**Kick-off: hygienic twin two-axis delta robot with tilting tools**

A builder of packing lines for fresh poultry and cheese wants a pick-and-place robot that can be hosed down with the rest of the line. It serves two product lanes at once, one tool per lane. Each tool moves across and up and down in its own vertical plane, tilts, and works independently of the other.

**Work**
- 3 kg on each tool. Peak load at the tool is 300 N in any direction of its plane, acceleration included.
- Each tool covers a strip 480 mm wide and 100 mm high. It also reaches into crates, down to 240 mm below the strip's top over a width of 200 mm.
- 2 m/s across the middle of the strip.
- Tilt of 15° either way at the strip's centre.
- Return to a taught point within 1 mm.
- Tools stay up when power fails.

**Fit**
- Lane centres can be set from 450 to 600 mm apart.
- The robot hangs in the line's gantry on eight M12 bolts, four at the front and four at the back, each four on a pattern 600 wide by 110 high. The bolts come from between front and back. The brackets slide to suit the robot's depth.
- Housing with cable outlet: at most 760 mm wide and 700 mm high. Depth over everything, moving parts included: at most 850 mm.
- At most 220 kg, for the site hoist.
- 230 V AC, 4.8 kW of motors in all. The control cabinet stands outside the wash zone.

**Environment**
Daily caustic foam and hot high-pressure jets, IP69. No paint near food and no pockets that hold water.

**Making**
We build 25 a year. Aim for €30,000 in parts and labour each, and no more than €3,000 of special tooling. We are a stainless fabrication and machining shop. Our mill takes work up to 640 mm long.

# The design

**1. From 300 N at the tool to the shoulder**

Each tool hangs from two upper arms of 220 mm and two forearms of 435 mm, with shoulders 240 mm apart and wrists 120 mm apart. That gives a strip 550 mm wide from 330 to 450 mm below the shoulders, narrowing to 260 mm at 600.

A force of 300 N square to an arm asks 300 × 0.22 = 66 Nm. With the tool level, the worst comes near the lower corner, where the forearms stand only 38° apart: 66 × sin 48° / sin 38° = 80 Nm. A 1 kW servo of 3.18 Nm through 31:1 gives 3.18 × 31 × 0.94 = 93 Nm rated. It is limited to the gearbox's 250 Nm peak, which leaves torque for the arm's own inertia.

At 3,000 rpm the arm turns at 580°/s and the elbow moves at 2.2 m/s. At the strip's centre the tool then crosses at 2.2 × 0.90 / 0.63, about 3.2 m/s. A 50:1 gearbox would give just under 2 m/s and miss the target.

**2. Six drives between two lanes**

A shoulder drive reaches 307 mm back from its face plate's outer face. Drives set back to back would put the outer faces 614 mm apart and the tool planes 768 mm apart, against 600 allowed. So each linkage sits 58 mm off the middle, and the rear one is the front one turned half round. The shoulder drives then lie side by side at x = ±62 and ±178, and the housing is 372 mm over its plates. The tool planes are 526 mm apart. Motors in outside pods would add six sealed enclosures to wash around.

**3. Tilt without a motor on the tool**

A 400 W servo on the tool plate would add 2.5 kg to a 3 kg payload and need a cable along the washed arm. Instead, a third drive in the housing moves a lever, a short rod, a bell crank on the right elbow and a long rod. The short rod is as long as the upper arm and the long rod as long as the forearm, so the plate stays level while the lever stands at mid-swing.

The lever swings 25° each way, which tilts the plate about 17° one way and 25° the other at the strip's centre. The controller narrows the swing near collisions and dead centres. It also limits current so that neither rod carries more than 1,000 N.

The tilt drive gives 37 Nm rated and 93 Nm peak. The short rod's load in the work area is estimated at 650 N, so it asks at most 650 × 0.101 = 66 Nm, in short peaks.

**4. Forearms in pairs**

The long rod runs 95 mm outside the forearms' middle plane. At an estimated 570 N it tries to twist the tool plate out of its plane. Two tubes 102 mm apart take this as push and pull, 570 × 95 / 102 = 531 N each. A single tube would pass it to the wrist as bending.

Tubes, eyes and tool plate are titanium grade 2, which needs no paint. Steel would weigh 1.8 times as much where mass costs most torque. The rods are thin 316 tubes, 16 × 1.5 mm, where titanium would save little for its price.

**5. The overhung pins**

- **Anchor pin:** the short rod pulls 103 mm from the lever's face. On a 20 mm pin drilled for its M8 bolt, 103 Nm gives 134 MPa.
- **Crank shaft:** both rods at their limit and pulling the same way give 1,000 × (30 + 60) mm = 90 Nm where the 15 mm shaft leaves the arm, about 270 MPa. Annealed 316 yields near 205 MPa: too little for the shaft, and a thin margin for the pin under a reversing load. Both pieces are therefore 420, hardened to 35 HRC, some 1,100 MPa tensile. Their fatigue strength is still to be worked out.
- **Right shoulder gearbox:** 1,000 N × 149 mm from the short rod and 490 N × 84 mm from the forearm make 190 Nm of tilting moment against 270 allowed, provided that this forearm also takes the long rod's twist. With the twist on the left forearm, 1,000 N × 95 mm more would make 285 Nm, so how the two share it must be worked out before release. The gearbox's own bearings carry the arm.

**6. A closed blade for the upper arm**

The forearm's inner eye must clear the face plate, so the arm runs 7° outward. Four 1.5 mm sheets are welded into a closed box between a 70 mm hub and a 22 mm cross tube. It has no pocket for water, and the drive's 250 Nm bends it with about 40 MPa at the hub. Milling the arm from solid would cost more metal and time.

Each arm hub also carries a 10 mm lug, which meets a 20 mm post on the plate 1° past either end of the arm's range. At about 1.5° the right elbow would touch the tilt drive's boss. With the lever at mid-swing, the right blade meets the anchor pin sooner, at about 0.8°, and must push it 0.3 mm aside before the lug reaches its post. The right arm's upper post must therefore move, so that the lug meets it first. The drive's 250 Nm presses 250 / 0.076 = 3,300 N on a post, which bends the post with about 92 MPa and the lug with 90 MPa, against 205 for annealed 316.

**7. Keeping the jet out where the arm turns**

A boss screws over each drive's fixing screws and seals on the plate with an O-ring. A closed-face lip seal in the boss runs on a separate, hard-chromed ring between gearbox and hub. A worn track then costs a ring and not an arm. A screwed acetal cap covers the hub's screws.

Each eye at the elbows, wrists and rod ends has two sealed bearings with a lip seal outside each.

**8. A housing that the shop can weld and mill**

A casting would need patterns that 25 a year do not repay. The housing is welded from 316: two 20 mm plates, a 4 mm folded shell, and a round crown under a spun lid. The plates are 640 mm wide, the mill's limit.

Drives go in through a 380 × 324 mm opening under the lid, which passes their 304 mm length. Letting them in through the plates would need holes over 118 mm and leave less than 4 mm under a 126 mm boss for its seal.

All six places share one gearbox (only its input bore differs), housing, boss and seal, to hold the price down. Eight M5 screws at 8 kN hold 8 × 8,000 × 0.15 × 0.0545 = 523 Nm by friction, and the dowel only clocks the drive.

**9. Heat and leads**

The sealed housing has no fan. The six drives lose an estimated 200 W through aluminium housings pulled metal to metal against the plates. Twelve leads and an earth wire leave through one tube with a split grommet, and run unbroken to the cabinet.

**Making**
- Plates, shell, blade sheets, stop lugs, lever and crank: laser cut. The shell is also rolled and folded.
- Trough: welded, then its faces are ground, the stop posts welded on in a jig and the drive seats milled. The crown is faced and grooved separately, then welded on.
- Hubs, bosses, seal rings, stop posts, pins and bushes: turned. The arm hubs get their stop lugs before their seats are finished. Seal tracks are hard chromed where the lips run.
- Links: welded in jigs, then the bearing seats are bored, so that paired lengths match.
- Lid: spun over a mandrel.
- Bought: servos, gearboxes, bearings, seals, plugs, grommet and screws.

**Assembly and service**
1. Build each drive on the bench.
2. Lower the tilt and left drives first, down the middle and then sideways. The right ones follow.
3. Screw each drive on from outside, and fit its boss, seal ring and lip seal, before the next goes in.
4. Plug in the leads, tie the long ones to the bar and close the grommet.
5. Stack each linkage along its shafts, bolt its arm hubs to the gearboxes, then add lever, short rod, crank and long rod, in that order. Bond a plug into each open screw socket once the screw is tight.
6. Calibrate at the plate's lower edge, then plug the holes there. Fit the gasket and lid.

A lip seal is changed with the arm off and the drive in place.

**Check against the brief**
- Payload 3 kg and 300 N: met for torque, 80 Nm of 93 rated at the shoulders with the tool level and, by estimate, 66 Nm of 93 peak at the tilt drive. Bearing life is to be tested. The drives' heat limit does not allow all six to run at rated torque for good.
- Strip: met, 550 × 120 mm. The two strips are offset by 116 mm, so they share only 434 mm; the buyer has yet to say whether that suits the lanes.
- Crate reach: met, 270 mm below the strip's top at 260 mm width. Lower than that, only slow moves are allowed.
- Speed: met, about 3.2 m/s.
- Tilt: met at the centre, 17° and 25°. With the right arm near its top it shrinks to a few degrees.
- Return within 1 mm: to be tested.
- Holding without power: to be tested. Each motor has a holding brake that drops when power fails.
- Lane centres: met, 526 mm.
- Gantry bolts: met, four M12 threads on 600 × 110 mm in each plate, bolted from behind.
- Size: met, 680 wide, 623 high, 739 deep.
- Mass: met by estimate, 190 kg.
- Supply: met, 4 × 1,000 + 2 × 400 = 4,800 W at 230 V.
- IP69: to be tested, with the skin temperature and the hold of the silicone plugs.
- Caustic foam: not shown. Hot alkali attacks the lip seals' FKM, so their maker must name a compound that stands it. The anchor pins' 420 rusts sooner than 316, and must prove itself in the buyer's foam or give way to 17-4 PH.
- No paint near food: met, the painted gearboxes and motors are sealed in.
- No pockets: met but for threads that run right through. The face plates' M12 and the tool plates' M5 threads need bolts that end flush outside; the crank hubs' screws end 1 mm short, and silicone must fill the rest. The calibration holes are blind, and the joint caps' and bell cranks' screws have sockets; left open, both would hold water. Silicone plugs close them flush, and are renewed whenever they are taken out.
- Cost and tooling: not costed; parts, labour, jigs and mandrel must be priced before release. The common drive, welded sheet and limited titanium serve them.
- Trade-off: with arm limits in software alone, a control fault could swing an arm past its range and into someone, so each shoulder has fixed stops, though they add edges to wash around. The tilt levers have none yet; whether they need them is open until the force of their collisions is worked out. The shoulder stops hold the drive's peak torque; whether they, the anchor pins and the gearboxes stand a blow at full speed is to be tested.

design.py (build123d, millimetres) builds the pieces and their assembly, and ends with product, the parts list, where each made piece names the folder of its shop programs. Part 1 of 2:

FILE: design.py
"""Hygienic twin two-axis delta robot: two flat linkages, each with two shoulder drives and a tilt drive, on one sealed housing."""
import math
from collections import defaultdict

from build123d import *


# Linkage. On a face plate x runs across, y up from the shoulders and z outward from the plate's outer face.
LINKAGE_X = -58  # the offset lets the front and rear motors pass each other
SHOULDER_PITCH = 240
UPPER_ARM = 220
FOREARM = 435
WRIST_PITCH = 120
TILT_AXIS = (202, 162)
CRANK_SHORT, CRANK_SHORT_ANGLE = 113, 51
CRANK_LONG, CRANK_LONG_ANGLE = 100, 146
LEFT_POSE, RIGHT_POSE = -3.6, 3.6  # above level
ARM_UP, ARM_DOWN = 30, 85  # software limits
# Work area: 550 wide from 330 to 450 below the shoulders, narrowing to 260 at 600; lower down the controller allows only slow moves
TILT_SWING = 25
# The controller narrows the lever's swing by this table, with straight lines between its rows. Upward it keeps the anchor pin off the right blade
# and the short rod off the crank hub; downward it keeps the lug off the left forearm and the short rod off its dead centres with crank and lever
TILT_LIMITS = [  # right arm below level, highest tilt, lowest tilt with the left arm right up, lowest with the left arm level or below
    (-ARM_UP, 0, -6, -6), (-15, 13, -TILT_SWING, -TILT_SWING), (0, 24, -TILT_SWING, -TILT_SWING), (35, TILT_SWING, -TILT_SWING, -TILT_SWING),
    (45, TILT_SWING, -19, -TILT_SWING), (60, TILT_SWING, -11, -19), (70, TILT_SWING, -6, -13), (ARM_DOWN, TILT_SWING, 0, -6)]
ROD_FORCE = 1000  # newtons; the controller sets each tilt drive's current limit by the linkage's leverage, so that a jammed tool puts no more on either rod
FOREARM_Z = 77  # middle plane of the forearms

# Housing
HALF_DEPTH = 186
PLATE_STOCK, PLATE_SKIM, PLATE_EDGE = 20, 0.5, 2  # the outer face is ground flat after welding
PLATE_T = PLATE_STOCK - PLATE_SKIM
PLATE_TOP, PLATE_TOP_X = 334, 235
PLATE_BOTTOM, PLATE_BOTTOM_X = -105, 212
PLATE_W = 640
EAR_X, EAR_HEIGHTS, EAR_R, EAR_THREAD = 300, (-52, 58), 23, 12  # bolted from behind, so that nothing stands in the arms' way
NOTCH_X, NOTCH_HEIGHTS, NOTCH_R = 289, (-5, 11), 20
GAUGE_Y, GAUGE_PITCH, GAUGE_THREAD, GAUGE_DOWEL, GAUGE_DEPTH = -88, 110, 10, 8, 12  # take the calibration fixture
DRIVE_BORE, DRIVE_SEAT, DRIVE_SEAT_Z, DRIVE_SINK = 96, 124, -17, (10, 5.5)  # bore, back-faced seat and the screws' counterbores
EARTH_AT, EARTH_THREAD, EARTH_DEPTH = (-190, 90), 6, 11
SHELL_T = 4
SHELL_SIDE = [(229, -103, 20), (273, 8, 50), (273, 208, 50), (232, PLATE_TOP, 0)]  # x, height and outer radius of each corner
TUBE_D, TUBE_WALL, TUBE_LENGTH, TUBE_ANGLE = 60.3, 3, 93, 45
TUBE_Y, TUBE_HEIGHT, TUBE_SLOT = -70, 93, (76, 54)
TUBE_BORE, GROMMET_D, GROMMET_T = 57, 57.4, 30
POWER_D, ENCODER_D, EARTH_D, EARTH_COLUMN = 12, 6, 4, 22.5
POWER_WAY, ENCODER_WAY = (7, 14), (19, 9)  # each row's distance from the middle, and column pitch, of the cables in the grommet
BAR_X, BAR_HEIGHT, BAR_W, BAR_T, TIE_SLOT, TIE_W, TIE_T = -138, 64, 24, 3, (6, 3), 4.8, 1  # the drives pass under and beside the cable bar
LANES = {"front right": (0, 1), "front tilt": (-31, 1), "rear right": (-59, -1), "rear left": (-112, -1)}  # y of each tied pair, and its encoder cable's side
COLLAR_D, COLLAR_H, COLLAR_T, COLLAR_GAP = 600, 40, 4, 0.4
TOP_T = 8
OPENING, OPENING_R = (380, 324), 100  # passes a whole drive
RIM_T, RIM_BORE = 10, 550
JIG_CIRCLE, JIG_SCREWS, JIG_CLEAR = 563, 8, 6.6  # hold the rim round on its jig for welding and milling
GASKET_CIRCLE, GASKET_CORD, GASKET_HOLLOW, GROOVE_W, GROOVE_DEPTH = 584, 8, 5, 10, 6  # squeezed by a quarter, with some 900 N, when the brim lies on the rim
LID_D, LID_T, LID_BRIM, LID_BLEND, LID_SLOPE, LID_FLAT, LID_HOLE = 610, 2, 570, 20, 41, 30, 9
STUD_R, STUD_ANGLES, STUD_THREAD, STUD_LENGTH, STUD_DEPTH = 220, (0, 140, 220), 8, 80, 8
BRACKET_T, BRACKET_HEIGHT, BRACKET_EYE, BRACKET_WAIST = 12, 385, 14, 45  # its nuts set it 1 lower, so that it pulls the lid down with some 1400 N
POST_D, POST_SPIGOT, POST_STUD, POST_RELIEF, LID_WASHER = 20, 12, 12, (6.2, 2.5), (18, 2)

# Drive
BOSS_D, BOSS_H, BOSS_R = 126, 10, 8
BOSS_THREAD, BOSS_END, BOSS_PILOT, BOSS_PLAY, BOSS_BORE = 92, -12, 2.5, 0.1, 72
KEY_NOTCHES, KEY_NOTCH_R, KEY_NOTCH_D, KEY_NOTCH_DEPTH = 4, 36.5, 6, 6  # behind the lip seal, for a pin socket
FINE_PITCH, RELIEF = 1.5, 3  # of the bosses' and caps' threads
CORD, REBATE = 2, 1.6  # O-rings, squeezed by a fifth
MOUNT_D, MOUNT_FRONT, MOUNT_THREAD_END = 122, -3, -13  # the gearbox housing
UNDERCUT_W, UNDERCUT_DEPTH = 2, 0.3  # at the root of its spigot, clear of the sharp edge of the plate's bore
CLOCK_D, CLOCK_LENGTH, CLOCK_SUNK, DOWEL_PLAY = 5, 16, 9, 0.05  # the dowel only clocks the drive; eight screws at 8 kN hold 520 Nm by friction
SEAL_SHAFT, SEAL_D, SEAL_W, SEAL_Z = 70, 80, 8, 3.5  # the lip runs on the ground track, clear of the seal ring's lead-in
SEAL_RING_BORE, SEAL_LEAD, SEAL_LEAD_ANGLE = 25, 1.5, 15
GEARBOX_D, GEARBOX_NOSE, GEARBOX_LENGTH, GEARBOX_BODY = 90, 30, 135, 95
GEARBOX_FLANGE, GEARBOX_FLANGE_T, GEARBOX_CIRCLE, GEARBOX_SCREWS = 118, 7, 109, 8
OUTPUT_Z, OUTPUT_D, OUTPUT_CIRCLE, OUTPUT_PILOT, OUTPUT_THREAD, OUTPUT_TAP = -7, 63, 50, 31.5, 6, 15  # ISO 9409-1-50-7-M6
OUTPUT_ANGLES = [45 * k for k in range(1, 8)]  # the eighth place has the dowel
PILOT_H, DOWEL_D, DOWEL_LENGTH, DOWEL_SUNK, DOWEL_SOCKET, HUB_SCREW_CLEAR = 3, 6, 35, 7, 8, 6.6
DOWEL_CLEAR = 6.2  # the dowel clocks the hub to the output flange, and only passes through the seal ring
MOTOR_SQUARE, MOTOR_CORNERS, MOTOR_FLANGE_T, MOTOR_SPIGOT, MOTOR_CIRCLE, MOTOR_TAP = 80, 102, 8, 70, 90, 14
MOTOR_NOSE, MOTOR_TAIL = 20, 73  # before and behind the stator
SHOULDER_MOTOR = dict(stack=72, shaft=19, shaft_length=35, torque=3.18, overload=2.7)  # 1000 W; the drive's current limit keeps it to the gearbox's peak
TILT_MOTOR = dict(stack=37, shaft=14, shaft_length=30, torque=1.27, overload=2.5)  # 400 W; its current limit is lower where the lever nears a dead centre
RATIO, MOTOR_RPM, EFFICIENCY = 31, 3000, 0.94
CLAMP_AT, CLAMP_SEAT = (14.5, -122), 6
SOCKETS = {"Power plug": (8, 16, 30, 33), "Encoder plug": (43, 12, 24, 30)}  # place behind the stator, thread, length and height of the outlet
SOCKET_H = 9
DRIVE_DRAW = 28  # how far a drive stands off its seat on its way in
HUB_D, HUB_Z, HUB_FLOOR, ARM_HUB_TOP, LEVER_HUB_TOP = 70, 14, 12, 80, 47
CAP_THREAD, CAP_T, CAP_SPIGOT, HUB_THREAD_DEPTH, HUB_BORE = 63, 5, 11, 12, 61.4
CAP_FLATS, CAP_FLAT_H = 65, 3.5  # spanner flats on the rim

# Upper arm and lever
BLADE_W, BLADE_Z, BLADE_CROWN = 42, 50, 1600
BLADE_T, BLADE_LAP, CHEEK_START, CHEEK_END = 1.5, 2, 13, 4
CROSS_D = 22
STOP_D, STOP_R, STOP_PLAY = 20, 80, 1  # fixed posts round each shoulder, met so many degrees past the software limits
STOP_LUG_W, STOP_LUG_T, STOP_LUG_Z, STOP_LUG_REACH = 30, 10, 17, 86  # on the arm hub, opposite the blade
LEVER_T, LEVER_Z, LEVER_TIP, LEVER_CROWN, LEVER_START = 20, 19, 16, 300, 18
ANCHOR_D, ANCHOR_PRESS, ANCHOR_SEAT = 20, 0.03, 17  # the pin goes into the lever at its full section, unwelded

# Pin joints
SHAFT_D, FIT, LEAD_IN = 15, 0.02, 0.5
EYE_BEARING = dict(d=24, width=5, seal=3, spacer=18)  # 6802-2RS, stainless, behind a lip seal of its own diameter
CRANK_BEARING = dict(d=28, width=7, seal=4, spacer=19)  # 6902-2RS likewise
SEAT_PRESS, SPACER_PLAY, FAR_SEAT = 0.01, 0.6, 0.2  # M7 seats; the shoulder centres the spacer; the far seat is deeper, so that only one bearing is located
EYE_D, SLEEVE_FLOOR, SLEEVE_PLAY = 30, 22, 0.1
FOREARM_EYE = dict(width=30, sleeve=28, length=58, tube=25)
ROD_EYE = dict(width=20, sleeve=19, length=45, tube=16)
FOREARM_WALL, ROD_WALL, TUBE_PITCH = 1, 1.5, 102
TRACK_D, TRACK_EDGE, BUSH_H, JOINT_CAP_H, SPACER_BORE, SHAFT_SHORT = 18, 0.3, 4, 4.5, 15.2, 0.5  # the seals run on the caps and bushes
SCREW, SCREW_CLEAR = 5, 5.5
CAP_SCREW, CAP_SCREW_CLEAR, CAP_SCREW_SINK, CAP_SCREW_DEPTH = 6, 6.6, 13.44, 10
BOLT, BOLT_CLEAR, BOLT_DEPTH = 8, 9, 20  # hold the anchor pin, the lug and the lug's pin
PIN_SPIGOT = 3

# Forearm web
WEB_T, WEB_PITCH, WEB_LOBE, WEB_WAIST, WEB_NOTCH, WEB_SIDE_R, WEB_END_R = 2, 200, 8, 46, 83, 350, 50
BAND_D, BAND_W, PAD_H, PAD_W = 33, 10, 19, 10  # the collars, and the pads on them that the web lies on

# Bell crank, tool plate and lug
CRANK_T, CRANK_BOSS, CRANK_TIP, CRANK_HOLLOW = 8, 26, 11, (-17, 122, 80)
CRANK_HUB_D, CRANK_FLANGE_T, CRANK_SCREWS = 32, 9, 30
CRANK_STACK = 24  # the bearings stand wide apart, for the two rods pull in different planes
TOOL_T, TOOL_W, TOOL_BARREL, TOOL_FLAT, TOOL_CORNER = 12, 60, 20, 7, 4.5
TOOL_WINDOW, TOOL_SLOT, TOOL_SLOT_X, TOOL_HOLES = (48, 36), (8, 36), 42, (62, 14)
TAB_REACH, TAB_BLEND_X, LUG_SEAT = 57, 42, 1
LUG_W, LUG_R, LUG_HEEL, LUG_SCREWS = 40, 9, 12, 22
LUG_T, LUG_TAP, LUG_SPIGOT = 15, 16, (12, 8)


def polar(radius, angle, about=(0, 0)):
    return (about[0] + radius * math.cos(math.radians(angle)), about[1] + radius * math.sin(math.radians(angle)))


def bearing_of(a, b):
    """Direction from a to b, in degrees."""
    return math.degrees(math.atan2(b[1] - a[1], b[0] - a[0]))


def meet(a, ra, b, rb):
    """The point ra from a and rb from b, on the right of the line from a to b."""
    span = math.dist(a, b)
    return polar(ra, bearing_of(a, b) - math.degrees(math.acos((ra**2 + span**2 - rb**2) / (2 * ra * span))), a)


# Places that follow from the sizes
LEFT_SHOULDER, RIGHT_SHOULDER = (LINKAGE_X - SHOULDER_PITCH / 2, 0), (LINKAGE_X + SHOULDER_PITCH / 2, 0)
LEFT_ELBOW, RIGHT_ELBOW = polar(UPPER_ARM, 180 - LEFT_POSE, LEFT_SHOULDER), polar(UPPER_ARM, RIGHT_POSE, RIGHT_SHOULDER)
TOOL = meet(polar(WRIST_PITCH / 2, 0, LEFT_ELBOW), FOREARM, polar(WRIST_PITCH / 2, 180, RIGHT_ELBOW), FOREARM)
LEFT_WRIST, RIGHT_WRIST = polar(WRIST_PITCH / 2, 180, TOOL), polar(WRIST_PITCH / 2, 0, TOOL)
SHOULDER_HEIGHT = EYE_D / 2 - TOOL[1]
SHORT_TIP, LONG_TIP = polar(CRANK_SHORT, CRANK_SHORT_ANGLE), polar(CRANK_LONG, CRANK_LONG_ANGLE)
ANCHOR = polar(CRANK_SHORT, CRANK_SHORT_ANGLE, RIGHT_SHOULDER)
LEVER = math.dist(TILT_AXIS, ANCHOR)
DRIVES = {"left": (LEFT_SHOULDER, 0), "right": (RIGHT_SHOULDER, 0), "tilt": (TILT_AXIS, 90)}  # axis, and how the drive is clocked
SCREW_STEP = 360 / GEARBOX_SCREWS
MOUNT_HOLES = [polar(GEARBOX_CIRCLE / 2, SCREW_STEP * k) for k in range(GEARBOX_SCREWS)]
GEARBOX_HOLES = [polar(GEARBOX_CIRCLE / 2, SCREW_STEP * (k + 0.5)) for k in range(GEARBOX_SCREWS)]
CLOCK_AT = polar(GEARBOX_CIRCLE / 2, SCREW_STEP / 4)
CLOCK_HOLES = [polar(GEARBOX_CIRCLE / 2, clocked + SCREW_STEP / 4, axis) for axis, clocked in DRIVES.values()]
DRIVE_HOLES = [(axis[0] + x, axis[1] + y) for axis, _ in DRIVES.values() for x, y in MOUNT_HOLES]
KEY_HOLES = [polar(KEY_NOTCH_R, 360 * k / KEY_NOTCHES) for k in range(KEY_NOTCHES)]
MOUNT_BACK, MOTOR_Z = OUTPUT_Z - GEARBOX_NOSE, OUTPUT_Z - GEARBOX_LENGTH
EAR_HOLES = [(side * EAR_X, height) for side in (-1, 1) for height in EAR_HEIGHTS]
GAUGE_HOLES = [(LINKAGE_X + side * GAUGE_PITCH / 2, GAUGE_Y) for side in (-1, 1)]
JIG_HOLES = [polar(JIG_CIRCLE / 2, 360 * (k + 0.5) / JIG_SCREWS) for k in range(JIG_SCREWS)]
STUDS = [polar(STUD_R, angle) for angle in STUD_ANGLES]
STOP_ASIDE = STOP_PLAY + math.degrees(math.asin((STOP_LUG_W + STOP_D) / 2 / STOP_R))
STOP_ENDS = [polar(STOP_R, 180 + ARM_UP + STOP_ASIDE), polar(STOP_R, 180 - ARM_DOWN - STOP_ASIDE)]
STOPS = [(axis[0] + side * x, y) for axis, side in ((LEFT_SHOULDER, -1), (RIGHT_SHOULDER, 1)) for x, y in STOP_ENDS]
OUTPUT_HOLES = [polar(OUTPUT_CIRCLE / 2, angle) for angle in OUTPUT_ANGLES]
MOTOR_HOLES = [polar(MOTOR_CIRCLE / 2, 45 + 90 * k) for k in range(4)]
CRANK_HOLES = [(x * CRANK_SCREWS / 2, y * CRANK_SCREWS / 2) for x, y in ((1, 1), (-1, 1), (-1, -1), (1, -1))]
DOWEL_AT = (OUTPUT_CIRCLE / 2, 0)
PAIR_W = POWER_D + ENCODER_D
INNER_DEPTH = 2 * (HALF_DEPTH - PLATE_T)
RIM_HEIGHT = PLATE_TOP + TOP_T + COLLAR_H
LID_HEIGHT = RIM_HEIGHT + RIM_T
LID_BLEND_AT = (LID_BRIM / 2, LID_T + LID_BLEND)
DOME_R = LID_BRIM / 2 / math.sin(math.radians(LID_SLOPE)) - LID_BLEND
DOME_AT = polar(DOME_R + LID_BLEND, 270 - LID_SLOPE, LID_BLEND_AT)
LID_RISE = DOME_AT[1] + math.sqrt((DOME_R - LID_T) ** 2 - (LID_FLAT / 2) ** 2)
POST_H = LID_HEIGHT + LID_RISE - BRACKET_HEIGHT - BRACKET_T
SKEW = math.atan((FOREARM_Z - BLADE_Z) / UPPER_ARM)
TAPER = math.asin((HUB_D - CROSS_D) / 2 / UPPER_ARM)
CROWN_AT = meet((0, 0), BLADE_CROWN - HUB_D / 2, (UPPER_ARM, 0), BLADE_CROWN - CROSS_D / 2)
CROWN_START = bearing_of(CROWN_AT, (0, 0)) + math.degrees(BLADE_LAP / BLADE_CROWN)
CROWN_SWEEP = CROWN_START - bearing_of(CROWN_AT, (UPPER_ARM, 0)) + math.degrees(BLADE_LAP / BLADE_CROWN)
FOREARM_STACK, ROD_STACK = (eye["width"] - 2 * EYE_BEARING["seal"] for eye in (FOREARM_EYE, ROD_EYE))  # over both bearings
JOINT_HALF = (TUBE_PITCH + FOREARM_STACK) / 2
CROSS_LENGTH = TUBE_PITCH - FOREARM_STACK - 2 * BUSH_H
JOINT_SHAFT = 2 * (JOINT_HALF - SHAFT_SHORT)
CRANK_GAP = 2 * BUSH_H
CRANK_HUB_W = CRANK_STACK + 2 * CRANK_BEARING["seal"]
CRANK_SHAFT = JOINT_SHAFT + CRANK_GAP + CRANK_STACK
JOURNAL = BUSH_H + ROD_STACK - SHAFT_SHORT
CRANK_HUB_Z = FOREARM_Z + JOINT_HALF + CRANK_GAP + CRANK_STACK / 2
CRANK_Z = CRANK_HUB_Z - CRANK_HUB_W / 2 + CRANK_FLANGE_T
SHORT_ROD_Z, LONG_ROD_Z = CRANK_Z - BUSH_H - ROD_STACK / 2, CRANK_Z + CRANK_T + BUSH_H + ROD_STACK / 2
ANCHOR_H = SHORT_ROD_Z - ROD_STACK / 2 - BUSH_H - LEVER_Z - LEVER_T
LUG_PIN_H = CRANK_Z + CRANK_T - FOREARM_Z - TAB_REACH
LUG_H = LONG_TIP[1] - TOOL_T / 2 + LUG_SEAT
TAB_X = WRIST_PITCH / 2 + LONG_TIP[0] - LUG_R
LUG_HOLES = [(TAB_X + (LUG_W + side * LUG_SCREWS) / 2, LUG_T / 2 - TAB_REACH) for side in (-1, 1)]
UP, DOWN = (Align.CENTER, Align.CENTER, Align.MIN), (Align.CENTER, Align.CENTER, Align.MAX)


def outline(circles):
    """The face inside a belt laid counter-clockwise round circles (x, y, radius); a negative radius is a hollow, none a sharp corner."""
    pairs = list(zip(circles, circles[1:] + circles[:1]))
    normals = [bearing_of(a, b) - math.degrees(math.acos(max(-1, min(1, round((a[2] - b[2]) / math.dist(a[:2], b[:2]), 10))))) for a, b in pairs]
    edges = []
    for (a, b), before, after in zip(pairs, normals[-1:] + normals, normals):
        if a[2]:
            sweep = (after - before) % 360 if a[2] > 0 else -((before - after) % 360)
            edges.append(Edge.make_three_point_arc(*(polar(a[2], before + sweep * k / 2, a) for k in range(3))))
        if math.dist(polar(a[2], after, a), polar(b[2], after, b)) > 1e-4:
            edges.append(Edge.make_line(polar(a[2], after, a), polar(b[2], after, b)))
    return Face(Wire(edges))


def rounded(corners):
    """The circles that round a polygon's corners (x, y, radius)."""
    circles = []
    for a, b, c in zip(corners[-1:] + corners, corners, corners[1:] + corners[:1]):
        turn = (bearing_of(b, c) - bearing_of(a, b) + 180) % 360 - 180
        radius = math.copysign(b[2], turn)
        circles.append((*polar(radius / math.cos(math.radians(turn / 2)), bearing_of(a, b) + turn / 2 + 90, b), radius))
    return circles


def section(*points):
    """A turned piece's half section from points (radius, z); a third number chamfers that corner."""
    corners = []
    for a, b, c in zip(points[-1:] + points, points, points[1:] + points[:1]):
        corners += [polar(b[2], bearing_of(b, end), b) for end in (a, c)] if len(b) > 2 else [b]
    return Face(Wire.make_polygon([(r, 0, z) for r, z in corners]))


def holes(places, d, z0, z1):
    """Bores along z in the part being built."""
    with Locations(*[(*place, min(z0, z1)) for place in places]):
        Cylinder(d / 2, abs(z1 - z0), align=UP, mode=Mode.SUBTRACT)


def circles_of(part, d, *levels):
    """The round edges of that diameter at those heights."""
    return [e for e in part.edges().filter_by(GeomType.CIRCLE) if abs(2 * e.radius - d) < 1e-3 and any(abs(e.arc_center.Z - z) < 1e-3 for z in levels)]


def ring(d, bore, h):
    with BuildPart() as part:
        with BuildSketch():
            Circle(d / 2)
            Circle(bore / 2, mode=Mode.SUBTRACT)
        extrude(amount=h)
    return part.part


# Housing
def plate_outline():
    side = [(PLATE_BOTTOM_X, PLATE_BOTTOM, 0), (PLATE_W / 2 - EAR_R, EAR_HEIGHTS[0], EAR_R), *((NOTCH_X + NOTCH_R, y, -NOTCH_R) for y in NOTCH_HEIGHTS),
            (PLATE_W / 2 - EAR_R, EAR_HEIGHTS[1], EAR_R), (PLATE_TOP_X, PLATE_TOP, 0)]
    return outline(side + [(-x, y, r) for x, y, r in reversed(side)])


def make_face_plate():
    with BuildPart() as part:
        extrude(plate_outline(), amount=-PLATE_T)
        chamfer(part.faces().sort_by(Axis.Z)[-1].edges(), PLATE_EDGE)
        for d, z in ((DRIVE_BORE, 0), (DRIVE_SEAT, DRIVE_SEAT_Z)):
            holes([axis for axis, _ in DRIVES.values()], d, z, -PLATE_T)
        chamfer(circles_of(part, DRIVE_BORE, 0), LEAD_IN)
        for d, depth in (DRIVE_SINK, (SCREW_CLEAR, PLATE_T)):
            holes(DRIVE_HOLES, d, 0, -depth)  # under the bosses
        holes(CLOCK_HOLES, CLOCK_D + DOWEL_PLAY, 0, -PLATE_T)
        holes(EAR_HOLES, EAR_THREAD, 0, -PLATE_T)  # M12 mounting threads
        holes(GAUGE_HOLES, GAUGE_THREAD, 0, -GAUGE_DEPTH)
        holes([(LINKAGE_X, GAUGE_Y)], GAUGE_DOWEL, 0, -GAUGE_DEPTH)
        holes([EARTH_AT], EARTH_THREAD, -PLATE_T, EARTH_DEPTH - PLATE_T)
    return part.part


def shell_corners():
    """The outer corners of the shell, from the top left round the bottom to the top right."""
    return [(-x, y, r) for x, y, r in reversed(SHELL_SIDE)] + SHELL_SIDE


def make_shell():
    outer = shell_corners()
    ways = [bearing_of(a, b) % 360 for a, b in zip(outer, outer[1:])]
    inner = []
    for corner, before, after in zip(outer, ways[:1] + ways, ways + ways[-1:]):
        turn = (after - before) % 360
        inner.append((*polar(SHELL_T / math.cos(math.radians(turn / 2)), before + turn / 2 + 90, corner), max(corner[2] - SHELL_T, 0)))
    with BuildPart() as part:
        extrude(outline(rounded(outer + inner[::-1])), amount=INNER_DEPTH / 2, both=True)
        with BuildSketch(Plane((-SHELL_SIDE[1][0], TUBE_HEIGHT, -TUBE_Y), x_dir=(0, 1, 0), z_dir=(1, 0, 0))):
            SlotOverall(*TUBE_SLOT)  # cable way
        extrude(amount=SHELL_T, mode=Mode.SUBTRACT)
    return part.part


def make_top_plate():
    with BuildPart() as part:
        with BuildSketch():
            Circle(COLLAR_D / 2)
            RectangleRounded(*OPENING, OPENING_R, mode=Mode.SUBTRACT)
        extrude(amount=TOP_T)
        holes(STUDS, STUD_THREAD, 0, TOP_T)
    return part.part


def make_collar():
    with BuildPart() as part:
        with BuildSketch():
            Circle(COLLAR_D / 2)
            Circle(COLLAR_D / 2 - COLLAR_T, mode=Mode.SUBTRACT)
            Rectangle(COLLAR_GAP, COLLAR_D, align=(Align.CENTER, Align.MIN), mode=Mode.SUBTRACT)  # root gap of the butt weld
        extrude(amount=COLLAR_H)
    return part.part


def make_rim():
    with BuildPart() as part:
        add(ring(COLLAR_D, RIM_BORE, RIM_T))
        with BuildSketch(Plane.XY.offset(RIM_T)):
            Circle((GASKET_CIRCLE + GROOVE_W) / 2)
            Circle((GASKET_CIRCLE - GROOVE_W) / 2, mode=Mode.SUBTRACT)
        extrude(amount=-GROOVE_DEPTH, mode=Mode.SUBTRACT)  # groove of the gasket
        holes(JIG_HOLES, JIG_CLEAR, 0, RIM_T)
    return part.part


def make_cable_bar():
    with BuildPart() as part:
        with BuildSketch():
            Rectangle(BAR_W, INNER_DEPTH)
            with Locations(*[(0, y + side * (PAIR_W + TIE_SLOT[1]) / 2) for y, _ in LANES.values() for side in (-1, 1)]):
                Rectangle(*TIE_SLOT, mode=Mode.SUBTRACT)
        extrude(amount=BAR_T)
    return part.part


def make_cable_tube():
    with BuildPart() as part:
        with BuildSketch(Plane.XY.offset(TUBE_LENGTH)):
            Circle(TUBE_D / 2)
            Circle(TUBE_D / 2 - TUBE_WALL, mode=Mode.SUBTRACT)
        extrude(amount=-TUBE_LENGTH - TUBE_D)
        split(bisect_by=Plane.XY.rotated((0, -TUBE_ANGLE, 0)))
        holes([(0, 0)], TUBE_BORE, TUBE_LENGTH - GROMMET_T, TUBE_LENGTH)  # seat of the grommet
        chamfer(circles_of(part, TUBE_BORE, TUBE_LENGTH), LEAD_IN)
    return part.part


def lid_line(depth):
    """The lid's section so far under its outer face: flat crown, dome, blend, brim."""
    crown = (LID_FLAT / 2, LID_RISE + LID_T - depth)
    foot = polar(DOME_R - depth, 90 - LID_SLOPE, DOME_AT)
    return [(LID_HOLE / 2, crown[1]), crown, foot, (LID_BRIM / 2, LID_T - depth), (LID_D / 2, LID_T - depth)]


def make_lid():
    with BuildPart() as part:
        with BuildSketch(Plane.XZ):
            with BuildLine():
                for depth in (0, LID_T):
                    hole, crown, foot, brim, edge = lid_line(depth)
                    Line(hole, crown)
                    RadiusArc(crown, foot, DOME_R - depth)
                    RadiusArc(foot, brim, -LID_BLEND - depth)
                    Line(brim, edge)
                for end in (0, -1):
                    Line(lid_line(0)[end], lid_line(LID_T)[end])
            make_face()
        revolve(axis=Axis.Z)
    return part.part


def make_lid_bracket():
    circles = []
    for angle, following in zip(STUD_ANGLES, STUD_ANGLES[1:] + (360,)):
        half = (following - angle) / 2
        circles += [(*polar(STUD_R, angle), BRACKET_EYE), (*polar(BRACKET_WAIST / math.sin(math.radians(half)) + BRACKET_EYE, angle + half), -BRACKET_WAIST / 2)]
    with BuildPart() as part:
        extrude(outline(circles), amount=BRACKET_T)
        holes(STUDS, LID_HOLE, 0, BRACKET_T)
        holes([(0, 0)], POST_SPIGOT, 0, BRACKET_T)
    return part.part


def make_lid_post():
    spigot, stud, relief, run_out = POST_SPIGOT / 2 - 0.1, STUD_THREAD / 2, POST_RELIEF[0] / 2, POST_H + POST_RELIEF[1]
    with BuildPart() as part:
        revolve(section((0, 1 - BRACKET_T), (spigot, 1 - BRACKET_T, LEAD_IN), (spigot, 0), (POST_D / 2, 0), (POST_D / 2, POST_H, LEAD_IN), (relief, POST_H),
                        (relief, run_out), (stud, run_out), (stud, POST_H + POST_STUD, 1), (0, POST_H + POST_STUD)), Axis.Z)
    return part.part


# Drive
def make_gearbox_housing():
    """Carries the gearbox, and is drawn metal to metal against the inside of the face plate, which takes its heat."""
    spigot, relief, run_out = (DRIVE_BORE - FIT) / 2, BOSS_THREAD / 2 + 0.25, MOUNT_THREAD_END - RELIEF
    neck, neck_end = spigot - UNDERCUT_DEPTH, DRIVE_SEAT_Z + UNDERCUT_W
    with BuildPart() as part:
        revolve(section((BOSS_THREAD / 2, MOUNT_FRONT), (BOSS_THREAD / 2, MOUNT_THREAD_END), (relief, MOUNT_THREAD_END), (relief, run_out), (GEARBOX_D / 2, run_out),
                        (GEARBOX_D / 2, MOUNT_BACK, LEAD_IN), (MOUNT_D / 2, MOUNT_BACK, LEAD_IN), (MOUNT_D / 2, DRIVE_SEAT_Z, LEAD_IN), (neck, DRIVE_SEAT_Z),
                        (neck, neck_end), (spigot, neck_end), (spigot, MOUNT_FRONT, 1)), Axis.Z)
        holes(MOUNT_HOLES + GEARBOX_HOLES, SCREW, MOUNT_BACK, DRIVE_SEAT_Z)
        holes([CLOCK_AT], CLOCK_D - FIT, DRIVE_SEAT_Z, DRIVE_SEAT_Z - CLOCK_SUNK)
    return part.part


def make_boss():
    """Covers the drive's screws and holds the lip seal, which goes in from outside, against a shoulder."""
    pilot, relief, run_out = (DRIVE_BORE - BOSS_PLAY) / 2, BOSS_THREAD / 2 - 1.25, -BOSS_PILOT - RELIEF
    with BuildPart() as part:
        revolve(section((SEAL_D / 2, BOSS_H, LEAD_IN), (SEAL_D / 2, SEAL_Z), (BOSS_BORE / 2, SEAL_Z), (BOSS_BORE / 2, BOSS_END), (BOSS_THREAD / 2, BOSS_END, 1),
                        (BOSS_THREAD / 2, run_out), (relief, run_out), (relief, -BOSS_PILOT), (pilot, -BOSS_PILOT, LEAD_IN), (pilot, 0), (BOSS_D / 2 - CORD, 0),
                        (BOSS_D / 2 - CORD, REBATE), (BOSS_D / 2, REBATE), (BOSS_D / 2, BOSS_H)), Axis.Z)
        fillet(circles_of(part, BOSS_D, BOSS_H), BOSS_R)
        holes(KEY_HOLES, KEY_NOTCH_D, SEAL_Z, SEAL_Z - KEY_NOTCH_DEPTH)
    return part.part


def make_seal_ring():
    """The lip seal's track, hard chromed."""
    pilot, track, floor = (OUTPUT_PILOT - FIT) / 2, SEAL_SHAFT / 2, HUB_Z - PILOT_H - 1
    with BuildPart() as part:
        revolve(section((SEAL_RING_BORE / 2, OUTPUT_Z - PILOT_H), (pilot, OUTPUT_Z - PILOT_H, LEAD_IN), (pilot, OUTPUT_Z), (track, OUTPUT_Z, LEAD_IN), (track, HUB_Z - SEAL_LEAD),
                        (track - SEAL_LEAD * math.tan(math.radians(SEAL_LEAD_ANGLE)), HUB_Z), (OUTPUT_PILOT / 2, HUB_Z, LEAD_IN), (OUTPUT_PILOT / 2, floor),
                        (SEAL_RING_BORE / 2, floor)), Axis.Z)
        holes(OUTPUT_HOLES, HUB_SCREW_CLEAR, OUTPUT_Z, HUB_Z)
        holes([DOWEL_AT], DOWEL_CLEAR, OUTPUT_Z, HUB_Z)
    return part.part


def hub(top):
    pilot, floor, land = (OUTPUT_PILOT - FIT) / 2, HUB_Z + HUB_FLOOR, HUB_D / 2 - CORD
    thread_end, relief = top - HUB_THREAD_DEPTH, CAP_THREAD / 2 + 0.25
    with BuildPart() as part:
        revolve(section((0, HUB_Z - PILOT_H), (pilot, HUB_Z - PILOT_H, LEAD_IN), (pilot, HUB_Z), (land, HUB_Z), (land, HUB_Z + REBATE), (HUB_D / 2, HUB_Z + REBATE),
                        (HUB_D / 2, top - REBATE), (land, top - REBATE), (land, top), (CAP_THREAD / 2, top), (CAP_THREAD / 2, thread_end), (relief, thread_end),
                        (relief, thread_end - RELIEF), (HUB_BORE / 2, thread_end - RELIEF), (HUB_BORE / 2, floor), (0, floor)), Axis.Z)
        holes(OUTPUT_HOLES, HUB_SCREW_CLEAR, HUB_Z, floor)
        holes([DOWEL_AT], DOWEL_D + DOWEL_PLAY, HUB_Z, HUB_Z + DOWEL_SOCKET)
    return part.part


def make_arm_hub():
    return hub(ARM_HUB_TOP)


def make_lever_hub():
    return hub(LEVER_HUB_TOP)


def make_hub_cap():
    relief = CAP_THREAD / 2 - 1.25
    with BuildPart() as part:
        revolve(section((0, -CAP_SPIGOT), (CAP_THREAD / 2, -CAP_SPIGOT, 1), (CAP_THREAD / 2, -RELIEF), (relief, -RELIEF), (relief, 0),
                        (HUB_D / 2, 0), (HUB_D / 2, CAP_T, LEAD_IN), (0, CAP_T)), Axis.Z)
        with BuildSketch(Plane.XY.offset(CAP_T)):
            Rectangle(2 * HUB_D, HUB_D)
            Rectangle(CAP_FLATS, 2 * HUB_D, mode=Mode.SUBTRACT)
        extrude(amount=-CAP_FLAT_H, mode=Mode.SUBTRACT)
    return part.part


# Upper arm: a closed blade of four sheets between hub and cross tube
def make_blade_cheek():
    stretch = 1 / math.cos(SKEW)
    ends = (CHEEK_START, UPPER_ARM / 2, UPPER_ARM - CHEEK_END)
    back = [(u * stretch, CROWN_AT[1] + math.sqrt(BLADE_CROWN**2 - (u - CROWN_AT[0]) ** 2)) for u in ends]
    belly = [(u * stretch, u * math.tan(TAPER) - HUB_D / 2 / math.cos(TAPER)) for u in ends]
    with BuildPart() as part:
        with BuildSketch():
            with BuildLine():
                Polyline(back[0], belly[0], belly[2], back[2])
                ThreePointArc(*reversed(back))
            make_face()
            for u, d, way in ((0, HUB_D, 1), (UPPER_ARM, CROSS_D, -1)):
                with Locations((u * stretch + way * (d / 2 * (stretch - 1) + BLADE_T / 2 * math.tan(SKEW)), 0)):
                    Circle(d / 2, mode=Mode.SUBTRACT)
        extrude(amount=BLADE_T / 2, both=True)
    return part.part


def strip(length, shift):
    """A blade strip's outline: its far end lies further out by shift."""
    return outline([(0, -BLADE_W / 2, 0), (length, shift - BLADE_W / 2, 0), (length, shift + BLADE_W / 2, 0), (0, BLADE_W / 2, 0)])


def make_blade_belly():
    length = UPPER_ARM * math.cos(TAPER) + 2 * BLADE_LAP
    with BuildPart() as part:
        extrude(strip(length, length * math.cos(TAPER) * math.tan(SKEW)), amount=BLADE_T / 2, both=True)
    return part.part


def blade_back(hand):
    with BuildPart() as part:
        with BuildSketch(Plane.YZ):
            Rectangle(3 * BLADE_W, BLADE_T, align=(Align.CENTER, Align.MIN))
        revolve(axis=Axis((0, 0, -BLADE_CROWN), (0, 1, 0)), revolution_arc=CROWN_SWEEP)
        extrude(strip(2 * UPPER_ARM, hand * 2 * UPPER_ARM * math.tan(SKEW)), amount=BLADE_W, both=True, mode=Mode.INTERSECT)
    return part.part


def make_left_blade_back():
    return blade_back(1)


def make_right_blade_back():
    with BuildPart() as part:
        add(blade_back(1))
        mirror(about=Plane.XZ, mode=Mode.REPLACE)
    return part.part


def make_cross_tube():
    with BuildPart() as part:
        Cylinder(CROSS_D / 2, CROSS_LENGTH)
        Hole(SHAFT_D / 2)
        chamfer(part.edges().filter_by(GeomType.CIRCLE), LEAD_IN)
    return part.part


def make_stop_lug():
    with BuildPart() as part:
        with BuildSketch():
            Rectangle(STOP_LUG_REACH, STOP_LUG_W, align=(Align.MAX, Align.CENTER))
            Circle(HUB_D / 2, mode=Mode.SUBTRACT)
        extrude(amount=STOP_LUG_T)
    return part.part


def make_stop_post():
    height = STOP_LUG_Z + STOP_LUG_T
    with BuildPart() as part:
        Cylinder(STOP_D / 2, height, align=UP)
        chamfer(circles_of(part, STOP_D, height), LEAD_IN)
    return part.part


def make_lever():
    crown = meet((LEVER, 0), LEVER_CROWN - LEVER_TIP, (0, 0), LEVER_CROWN - HUB_D / 2)
    with BuildPart() as part:
        with BuildSketch():
            add(outline([(0, 0, HUB_D / 2), (*crown, LEVER_CROWN), (LEVER, 0, LEVER_TIP)]))
            Circle(HUB_D / 2, mode=Mode.SUBTRACT)
            Rectangle(2 * LEVER_START, 2 * HUB_D, mode=Mode.SUBTRACT)  # blunt horns for the weld
        extrude(amount=LEVER_T)
        holes([(LEVER, 0)], BOLT_CLEAR, 0, LEVER_T)
        holes([(LEVER, 0)], ANCHOR_D, LEVER_T - ANCHOR_SEAT, LEVER_T)
        chamfer(circles_of(part, ANCHOR_D, LEVER_T), LEAD_IN)
    return part.part


# Pin joints
def bearing_bore(stack, d, width, seal, spacer):
    """The half section of the seats for two bearings and their seals, with a shoulder between."""
    end, seat, near, shoulder = stack / 2 + seal, (d - SEAT_PRESS) / 2, stack / 2 - width, (spacer + SPACER_PLAY) / 2
    return section((0, end), (seat + LEAD_IN, end), (seat, end - LEAD_IN), (seat, near), (shoulder, near), (shoulder, FAR_SEAT - near), (seat, FAR_SEAT - near),
                   (seat, LEAD_IN - end), (seat + LEAD_IN, -end), (0, -end))


def eye(width, sleeve, length, tube):
    with BuildPart() as part:
        Cylinder(EYE_D / 2, width, rotation=(0, 0, 180))
        with Locations(Plane.YZ):
            Cylinder(sleeve / 2, length, align=UP)
            holes([(0, 0)], tube + SLEEVE_PLAY, SLEEVE_FLOOR, length)  # blind, so that nothing gets into the tube
        revolve(bearing_bore(width - 2 * EYE_BEARING["seal"], **EYE_BEARING).rotate(Axis.Z, 180), Axis.Z, mode=Mode.SUBTRACT)
    return part.part


def make_forearm_eye():
    return eye(**FOREARM_EYE)


def make_rod_eye():
    return eye(**ROD_EYE)


def make_forearm_tube():
    return ring(FOREARM_EYE["tube"], FOREARM_EYE["tube"] - 2 * FOREARM_WALL, FOREARM - 2 * SLEEVE_FLOOR)


def make_short_rod():
    return ring(ROD_EYE["tube"], ROD_EYE["tube"] - 2 * ROD_WALL, UPPER_ARM - 2 * SLEEVE_FLOOR)


def make_long_rod():
    return ring(ROD_EYE["tube"], ROD_EYE["tube"] - 2 * ROD_WALL, FOREARM - 2 * SLEEVE_FLOOR)


def shaft(length):
    with BuildPart() as part:
        Cylinder((SHAFT_D - FIT) / 2, length, align=UP)
        chamfer(part.edges().filter_by(GeomType.CIRCLE), LEAD_IN)
        holes([(0, 0)], CAP_SCREW, 0, CAP_SCREW_DEPTH)
        holes([(0, 0)], CAP_SCREW, length - CAP_SCREW_DEPTH, length)
    return part.part


def make_joint_shaft():
    return shaft(JOINT_SHAFT)


def make_crank_shaft():
    return shaft(CRANK_SHAFT)


def make_crank_pin():
    with BuildPart() as part:
        Cylinder((SHAFT_D - FIT) / 2, PIN_SPIGOT + JOURNAL, align=UP)
        chamfer(part.edges().filter_by(GeomType.CIRCLE), LEAD_IN)
        Hole(CAP_SCREW / 2)
    return part.part


def standoff(d, height, *foot):
    """A pin that carries a rod's eye at that height, and is bolted from behind; foot is its section below the shank."""
    r, rear = (SHAFT_D - FIT) / 2, foot[0][1]
    with BuildPart() as part:
        revolve(section((0, rear), *foot, (d / 2, height, LEAD_IN), (r, height), (r, height + JOURNAL, LEAD_IN), (0, height + JOURNAL)), Axis.Z)
        holes([(0, 0)], CAP_SCREW, height + JOURNAL - CAP_SCREW_DEPTH, height + JOURNAL)
        holes([(0, 0)], BOLT, rear, rear + BOLT_DEPTH)
    return part.part


def make_anchor_pin():
    d = ANCHOR_D + ANCHOR_PRESS
    return standoff(d, ANCHOR_H, (d / 2, -ANCHOR_SEAT, LEAD_IN))


def make_lug_pin():
    spigot = (LUG_SPIGOT[0] - FIT) / 2
    return standoff(2 * LUG_R, LUG_PIN_H, (spigot, LEAD_IN - LUG_SPIGOT[1], LEAD_IN), (spigot, 0), (LUG_R, 0))


def track(bore, height):
    """A ring that bears on a bearing's inner ring, and on which the seal's lip runs."""
    return section((bore / 2, 0), (TRACK_D / 2, 0, TRACK_EDGE), (TRACK_D / 2, height, TRACK_EDGE), (bore / 2, height))


def make_joint_cap():
    with BuildPart() as part:
        revolve(track(CAP_SCREW_CLEAR, JOINT_CAP_H), Axis.Z)
        with Locations((0, 0, JOINT_CAP_H)):
            CounterSinkHole(CAP_SCREW_CLEAR / 2, CAP_SCREW_SINK / 2, counter_sink_angle=90)
    return part.part


def make_joint_bush():
    with BuildPart() as part:
        revolve(track(SPACER_BORE, BUSH_H), Axis.Z)
    return part.part


def make_crank_bush():
    """One unbroken track between the forearm's eye and the crank hub, for the lips of both run on it."""
    with BuildPart() as part:
        revolve(track(SPACER_BORE, CRANK_GAP), Axis.Z)
        chamfer(circles_of(part, SPACER_BORE, 0, CRANK_GAP), TRACK_EDGE)  # lead-in for the shaft
    return part.part


def spacer(stack, bearing):
    return ring(bearing["spacer"], SPACER_BORE, stack - 2 * bearing["width"])


def make_long_spacer():
    return spacer(FOREARM_STACK, EYE_BEARING)


def make_short_spacer():
    return spacer(ROD_STACK, EYE_BEARING)


def make_crank_spacer():
    return spacer(CRANK_STACK, CRANK_BEARING)


# Forearm web
def web_holes():
    return [(x * WEB_PITCH / 2, y * TUBE_PITCH / 2) for x, y in ((1, -1), (1, 1), (-1, 1), (-1, -1))]


def make_web():
    hollows = [(WEB_NOTCH + WEB_END_R, 0, -WEB_END_R), (0, WEB_WAIST + WEB_SIDE_R, -WEB_SIDE_R), (-WEB_NOTCH - WEB_END_R, 0, -WEB_END_R), (0, -WEB_WAIST - WEB_SIDE_R, -WEB_SIDE_R)]
    with BuildPart() as part:
        extrude(outline([circle for hole, hollow in zip(web_holes(), hollows) for circle in ((*hole, WEB_LOBE), hollow)]), amount=WEB_T)
        holes(web_holes(), SCREW_CLEAR, 0, WEB_T)
    return part.part


def make_web_collar():
    with BuildPart() as part:
        with BuildSketch():
            Circle(BAND_D / 2)
            Rectangle(PAD_W, PAD_H, align=(Align.CENTER, Align.MIN))
            Circle((FOREARM_EYE["tube"] + SLEEVE_PLAY) / 2, mode=Mode.SUBTRACT)
        extrude(amount=BAND_W / 2, both=True)
        with Locations(Plane.ZX):
            holes([(0, 0)], SCREW, 0, PAD_H)
    return part.part


# Levelling linkage and tool plate
def make_bell_crank():
    with BuildPart() as part:
        extrude(outline([(0, 0, CRANK_BOSS), (*SHORT_TIP, CRANK_TIP), (*CRANK_HOLLOW[:2], -CRANK_HOLLOW[2]), (*LONG_TIP, CRANK_TIP)]), amount=CRANK_T)
        holes([(0, 0)], CRANK_HUB_D, 0, CRANK_T)
        holes(CRANK_HOLES, SCREW_CLEAR, 0, CRANK_T)
        holes([SHORT_TIP], CAP_SCREW_CLEAR, 0, CRANK_T)
        holes([SHORT_TIP], SHAFT_D, 0, PIN_SPIGOT)
        holes([LONG_TIP], SHAFT_D, CRANK_T - PIN_SPIGOT, CRANK_T)
        with Locations(Plane(LONG_TIP, z_dir=(0, 0, -1))):
            CounterSinkHole(CAP_SCREW_CLEAR / 2, CAP_SCREW_SINK / 2, counter_sink_angle=90)  # flush, for the short rod passes behind
    return part.part


def make_crank_hub():
    end, barrel = CRANK_HUB_W / 2, (CRANK_HUB_D - FIT) / 2
    with BuildPart() as part:
        revolve(section((0, -end), (CRANK_BOSS, -end, LEAD_IN), (CRANK_BOSS, CRANK_FLANGE_T - end), (barrel, CRANK_FLANGE_T - end), (barrel, end, LEAD_IN), (0, end)), Axis.Z)
        revolve(bearing_bore(CRANK_STACK, **CRANK_BEARING), Axis.Z, mode=Mode.SUBTRACT)
        holes(CRANK_HOLES, SCREW, -end, CRANK_FLANGE_T - end)
    return part.part


def tool_outline(end=CROSS_LENGTH / 2):
    far, near, edge, r = (WRIST_PITCH + TOOL_BARREL) / 2, (WRIST_PITCH - TOOL_BARREL) / 2, TOOL_W / 2, TOOL_CORNER
    right = [(near, -edge, r), (near, -end, 0), (far, -end, 0), (far, end, 0), (near, end, 0), (near, edge, r)]
    tab = [(TAB_X, -edge, r), (TAB_X, -TAB_REACH, 0), (TAB_X + LUG_W, -TAB_REACH, 0), (TAB_X + LUG_W, LUG_T - TAB_REACH, r), (TAB_BLEND_X, -edge, r)]
    return outline(rounded(right + [(-x, -y, k) for x, y, k in right] + tab))


def make_tool_plate():
    step = (TOOL_BARREL - TOOL_T) / 2
    with BuildPart() as part:
        with BuildSketch(Plane.XZ):
            SlotCenterToCenter(WRIST_PITCH, TOOL_BARREL)
            with Locations((0, TOOL_BARREL / 2), (0, -TOOL_BARREL / 2)):
                SlotOverall(WRIST_PITCH - 2 * TOOL_FLAT, 2 * step, mode=Mode.SUBTRACT)
            with GridLocations(WRIST_PITCH, 0, 2, 1):
                Circle(SHAFT_D / 2, mode=Mode.SUBTRACT)
        extrude(amount=TAB_REACH, both=True)
        extrude(tool_outline(), amount=TOOL_BARREL, both=True, mode=Mode.INTERSECT)
        with BuildSketch():
            RectangleRounded(*TOOL_WINDOW, TOOL_CORNER)
            with GridLocations(2 * TOOL_SLOT_X, 0, 2, 1):
                SlotOverall(TOOL_SLOT[1], TOOL_SLOT[0], rotation=90)
            with GridLocations(*TOOL_HOLES, 2, 2):
                Circle(SCREW / 2)  # M5 threads for the gripper
            with Locations(*LUG_HOLES):
                Circle(BOLT_CLEAR / 2)
        extrude(amount=TOOL_BARREL, both=True, mode=Mode.SUBTRACT)
        with Locations((0, -TAB_REACH, TOOL_T / 2)):
            Box(WRIST_PITCH, 2 * LUG_T, 2 * LUG_SEAT, mode=Mode.SUBTRACT)  # seat of the lug
    return part.part


def lug_outline(foot=LUG_H):
    heel = LUG_W - LUG_R
    return outline([(-LUG_R, -foot, 0), (heel, -foot, 0), (heel, LUG_HEEL - LUG_H, 0), (0, 0, LUG_R)])


def make_lug():
    """Its foot is milled square to its faces, for it sets the long rod's pin parallel to the wrists."""
    with BuildPart() as part:
        extrude(lug_outline(), amount=-LUG_T)
        holes([(0, 0)], BOLT_CLEAR, 0, -LUG_T)
        holes([(0, 0)], LUG_SPIGOT[0], 0, -LUG_SPIGOT[1])
        with Locations(Plane.ZX):
            holes([(-LUG_T / 2, x - TAB_X - LUG_R) for x, _ in LUG_HOLES], BOLT, -LUG_H, LUG_TAP - LUG_H)
    return part.part


def motor_flange():
    with BuildSketch(mode=Mode.PRIVATE) as sketch:
        Rectangle(MOTOR_SQUARE, MOTOR_SQUARE)
        Circle(MOTOR_CORNERS / 2, mode=Mode.INTERSECT)
    return sketch.sketch


def make_gearbox_case():
    """The gearbox's parts have their origin in the output flange's face."""
    r, back, end, bore = (GEARBOX_D - FIT) / 2, -GEARBOX_NOSE - GEARBOX_FLANGE_T, -GEARBOX_LENGTH, OUTPUT_D / 2 + 0.1
    flange = motor_flange()
    with BuildPart() as part:
        revolve(section((bore, -6), (r - 2, -6, 1), (r - 2, -20), (r, -20, LEAD_IN), (r, -GEARBOX_NOSE), (GEARBOX_FLANGE / 2, -GEARBOX_NOSE), (GEARBOX_FLANGE / 2, back),
                        (GEARBOX_BODY / 2, back), (GEARBOX_BODY / 2, -105, 2), (0, -105), (0, -20), (bore, -20)), Axis.Z)
        extrude(flange.moved(Pos(0, 0, end)), amount=30)
        for d, z0, z1 in ((80, -10, -36), (76, -36, -72), (13.1, -72, -94), (54, -94, end), (MOTOR_SPIGOT, end, end + 4)):
            holes([(0, 0)], d, z0, z1)
        holes(GEARBOX_HOLES, SCREW_CLEAR, -GEARBOX_NOSE, back)
        holes(MOTOR_HOLES, SCREW, end, end + MOTOR_TAP)
        with Locations(Plane.ZX):
            holes([CLAMP_AT[::-1]], 10, 0, MOTOR_SQUARE / 2)  # plugged way to the clamp screw
    return part.part


def make_output_bearing():
    return ring(80, OUTPUT_D + 0.06, 12)


def make_gearbox_output():
    r = OUTPUT_D / 2
    with BuildPart() as part:
        revolve(section((0, -5), (OUTPUT_PILOT / 2, -5), (OUTPUT_PILOT / 2, 0), (r, 0), (r, -22.1), (35, -22.1), (35, -23.9), (r, -23.9), (r, -37), (36, -37), (36, -45), (0, -45)), Axis.Z)
        with Locations((0, 0, -45)), PolarLocations(22, 3):
            Cylinder(15, 25, align=DOWN)  # planets on the carrier
        holes(OUTPUT_HOLES, OUTPUT_THREAD, 0, -OUTPUT_TAP)
        holes([DOWEL_AT], DOWEL_D + 0.02, 0, -DOWEL_SUNK - 1)
    return part.part

def gearbox_input(motor):
    (x, z), r, floor = CLAMP_AT, motor["shaft"] / 2, motor["shaft_length"] + 1 - GEARBOX_LENGTH
    with BuildPart() as part:
        revolve(section((0, -45.2), (6.5, -45.2), (6.5, -94.2), (14, -94.2), (14, z + 8), (22, z + 8), (22, z - 8), (r, z - 8, LEAD_IN), (r, floor), (0, floor)), Axis.Z)  # sun pinion and clamping hub
        with Locations((x, 0, z + 4)):
            Box(2 * x, 1.5, 24, mode=Mode.SUBTRACT)
        with Locations(Plane.ZX):
            for d, y0, y1 in ((SCREW, -22, 0), (SCREW_CLEAR, 0, CLAMP_SEAT), (9, CLAMP_SEAT, 22)):
                holes([(z, x)], d, y0, y1)
    return part.part


def stator_end(motor):
    return -MOTOR_NOSE - motor["stack"]


def motor_case(motor):
    flange, side, end = motor_flange(), MOTOR_SQUARE / 2, stator_end(motor)
    with BuildPart() as part:
        extrude(flange, amount=-MOTOR_FLANGE_T)
        with BuildSketch(Plane.XY.offset(-MOTOR_FLANGE_T)):
            Rectangle(MOTOR_SQUARE, MOTOR_SQUARE)
            with PolarLocations(MOTOR_CIRCLE / 2 + 8, 4, 45):
                Rectangle(30, 36, mode=Mode.SUBTRACT)
        extrude(amount=MOTOR_FLANGE_T + end - MOTOR_TAIL)
        Cylinder((MOTOR_SPIGOT - FIT) / 2, 3, align=UP)
        for d, z0, z1 in ((20.1, 3, -14), (72, -14, end - 6), (15.1, end - 6, end - 16), (66, end - 16, end - 42), (12, end - 42, end - 46), (50, end - 46, end - 70)):
            holes([(0, 0)], d, z0, z1)
        holes(MOTOR_HOLES, SCREW_CLEAR, 0, -MOTOR_FLANGE_T)
        for behind, thread, *_ in SOCKETS.values():
            with BuildSketch(Plane((0, side, end - behind), x_dir=(1, 0, 0), z_dir=(0, 1, 0))):
                Circle(thread / 2)
                SlotOverall(thread - 4, thread / 2, mode=Mode.SUBTRACT)  # keyed insert
            extrude(amount=SOCKET_H)
    return part.part


def motor_stator(motor):
    return ring(72, 42, motor["stack"])


def make_motor_brake():
    with BuildPart() as part:
        revolve(section((12, 0), (33, 0), (33, 26), (12, 26), (12, 23.2), (26, 23.2), (26, 19.8), (12, 19.8)), Axis.Z)
    return part.part


def make_motor_encoder():
    with BuildPart() as part:
        Cylinder(20, 20, align=DOWN)
        holes([(0, 0)], 8.1, 0, -14)
    return part.part


def motor_rotor(motor):
    r, tip, end = motor["shaft"] / 2, motor["shaft_length"], stator_end(motor)
    tail = [(radius, end - behind) for radius, behind in ((20.5, -2), (10, -2), (10, 5.8), (7.5, 5.8), (7.5, 19), (25, 19), (25, 22), (7.5, 22), (7.5, 40), (4, 40), (4, 59), (0, 59))]
    with BuildPart() as part:
        revolve(section((0, tip), (r, tip, LEAD_IN), (r, 3), (10, 3), (10, -14.2), (13, -14.2), (13, -22), (20.5, -22), *tail), Axis.Z)  # shaft, magnets, brake disc
    return part.part


def plug(name):
    _, thread, outlet, height = SOCKETS[name]
    with BuildPart() as part:
        Cylinder(thread / 2 + 3, height + thread / 2 + 2, align=UP)
        with Locations(Plane((0, 0, height), z_dir=(1, 0, 0))):
            Cylinder(thread / 2 - 0.5, outlet, align=UP)
        with BuildSketch():
            Circle(thread / 2)
            SlotOverall(thread - 4.2, thread / 2 - 0.2, mode=Mode.SUBTRACT)
        extrude(amount=SOCKET_H + 0.5, mode=Mode.SUBTRACT)
    return part.part


def make_cable_grommet():
    """Slit to every way, so that it is laid round finished leads; the slits close in the tube."""
    with BuildPart() as part:
        Cylinder(GROMMET_D / 2, GROMMET_T, align=UP)
        for d, (row, column) in ((POWER_D, POWER_WAY), (ENCODER_D, ENCODER_WAY)):
            holes([(side * row, k * column) for side in (-1, 1) for k in (-1, 0, 1)], d, 0, GROMMET_T)
        holes([(0, -EARTH_COLUMN)], EARTH_D, 0, GROMMET_T)
    return part.part


def make_cable_tie():
    """Round a power and an encoder cable and through the bar, whose top is at y = 0."""
    half, power, encoder = PAIR_W / 2, POWER_D / 2, ENCODER_D / 2
    with BuildPart() as part:
        with BuildSketch():
            for grown, mode in ((TIE_T, Mode.ADD), (0, Mode.SUBTRACT)):
                add(outline([(-half - grown, -BAR_T - grown, 0), (half + grown, -BAR_T - grown, 0), (half - encoder, encoder, encoder + grown), (power - half, power, power + grown)]), mode=mode)
            with Locations((power - half, POWER_D + TIE_T / 2)):
                Rectangle(6, 5, align=(Align.CENTER, Align.MIN))  # head
        extrude(amount=TIE_W / 2, both=True)
    return part.part


def make_earth_lug():
    with BuildPart() as part:
        with BuildSketch():
            Circle(6)
            Rectangle(14, 6, align=(Align.MAX, Align.CENTER))
            Circle(3.2, mode=Mode.SUBTRACT)
        extrude(amount=1)
        with Locations(Plane((-12, 0, 3.2), z_dir=(-1, 0, 0))):
            Cylinder(3, 10, align=UP)
    return part.part


def lip_seal(shaft, d, width):
    """A hygienic seal: its outer face is closed and only dished, and its lip leans outward, so that a jet of water presses it on."""
    lip, r, heel = shaft / 2 - 0.15, d / 2 + 0.1, (d / 2 + shaft / 2) / 2
    with BuildPart() as part:
        revolve(section((heel, 0), (r, 0), (r, width), (heel, 0.9 * width), (lip, width), (lip, 0.85 * width), (heel, 0.5 * width)), Axis.Z)
    return part.part


def outer_ring(bearing):
    r, width, bore = bearing["d"] / 2, bearing["width"], bearing["spacer"] / 2
    with BuildPart() as part:
        revolve(section((r, 0, 0.3), (r, width, 0.3), (r - 1.5, width), (r - 1.5, width - 0.3), (bore, width - 0.3), (bore, 0.3), (r - 1.5, 0.3), (r - 1.5, 0)), Axis.Z)
    return part.part


def inner_ring(bearing):
    return ring(bearing["spacer"] - 0.1, SHAFT_D, bearing["width"])


def make_lid_gasket():
    with BuildPart() as part:
        with BuildSketch(Plane.XZ), Locations((GASKET_CIRCLE / 2, 0)):
            Circle(GASKET_CORD / 2)
            Circle(GASKET_HOLLOW / 2, mode=Mode.SUBTRACT)
        revolve(axis=Axis.Z)
    return part.part


def gauge_plug(d):
    """Fills a calibration hole, flush with the plate."""
    with BuildPart() as part:
        Cylinder(d / 2 + 0.1, GAUGE_DEPTH, align=DOWN)
    return part.part


def socket_plug(d, socket):
    """Fills the socket of a screw of that size, flush with its head."""
    with BuildPart() as part:
        with BuildSketch():
            RegularPolygon(socket / 2 + 0.05, 6, major_radius=False)
        extrude(amount=-0.42 * d)
    return part.part


def o_ring(bore):
    with BuildPart() as part:
        Torus((bore + CORD) / 2, CORD / 2)
    return part.part


def screw(d, length, head, head_d, head_h, socket=0):
    """ISO screws: head is socket, button, countersunk, hexagon or none."""
    tip = [(0, -length), (d / 2, -length, d / 10)]
    top = {"socket": [(d / 2, 0), (head_d / 2, 0), (head_d / 2, head_h, d / 10), (0, head_h)],
           "button": [(d / 2, 0), (head_d / 2, 0), (head_d / 2, 0.4), (head_d * 0.45, head_h * 0.4), (head_d * 0.35, head_h * 0.75), (head_d * 0.2, head_h), (0, head_h)],
           "countersunk": [(d / 2, (d - head_d) / 2), (head_d / 2, 0), (0, 0)]}.get(head, [(d / 2, 0), (0, 0)])
    with BuildPart() as part:
        revolve(section(*tip, *top), Axis.Z)
        if head == "hexagon":
            add(hexagon(head_d, head_h))
        if socket:
            with BuildSketch(Plane.XY.offset(head_h)):
                RegularPolygon(socket / 2, 6, major_radius=False)
            extrude(amount=-0.42 * d, mode=Mode.SUBTRACT)
    return part.part


def hexagon(flats, height):
    with BuildPart(mode=Mode.PRIVATE) as part:
        with BuildSketch():
            RegularPolygon(flats / 2, 6, major_radius=False)
        extrude(amount=height)
        revolve(section((0, 0), (flats, 0), (flats, height - flats * 0.29), (flats / 2 - 0.1, height), (0, height)), Axis.Z, mode=Mode.INTERSECT)
    return part.part
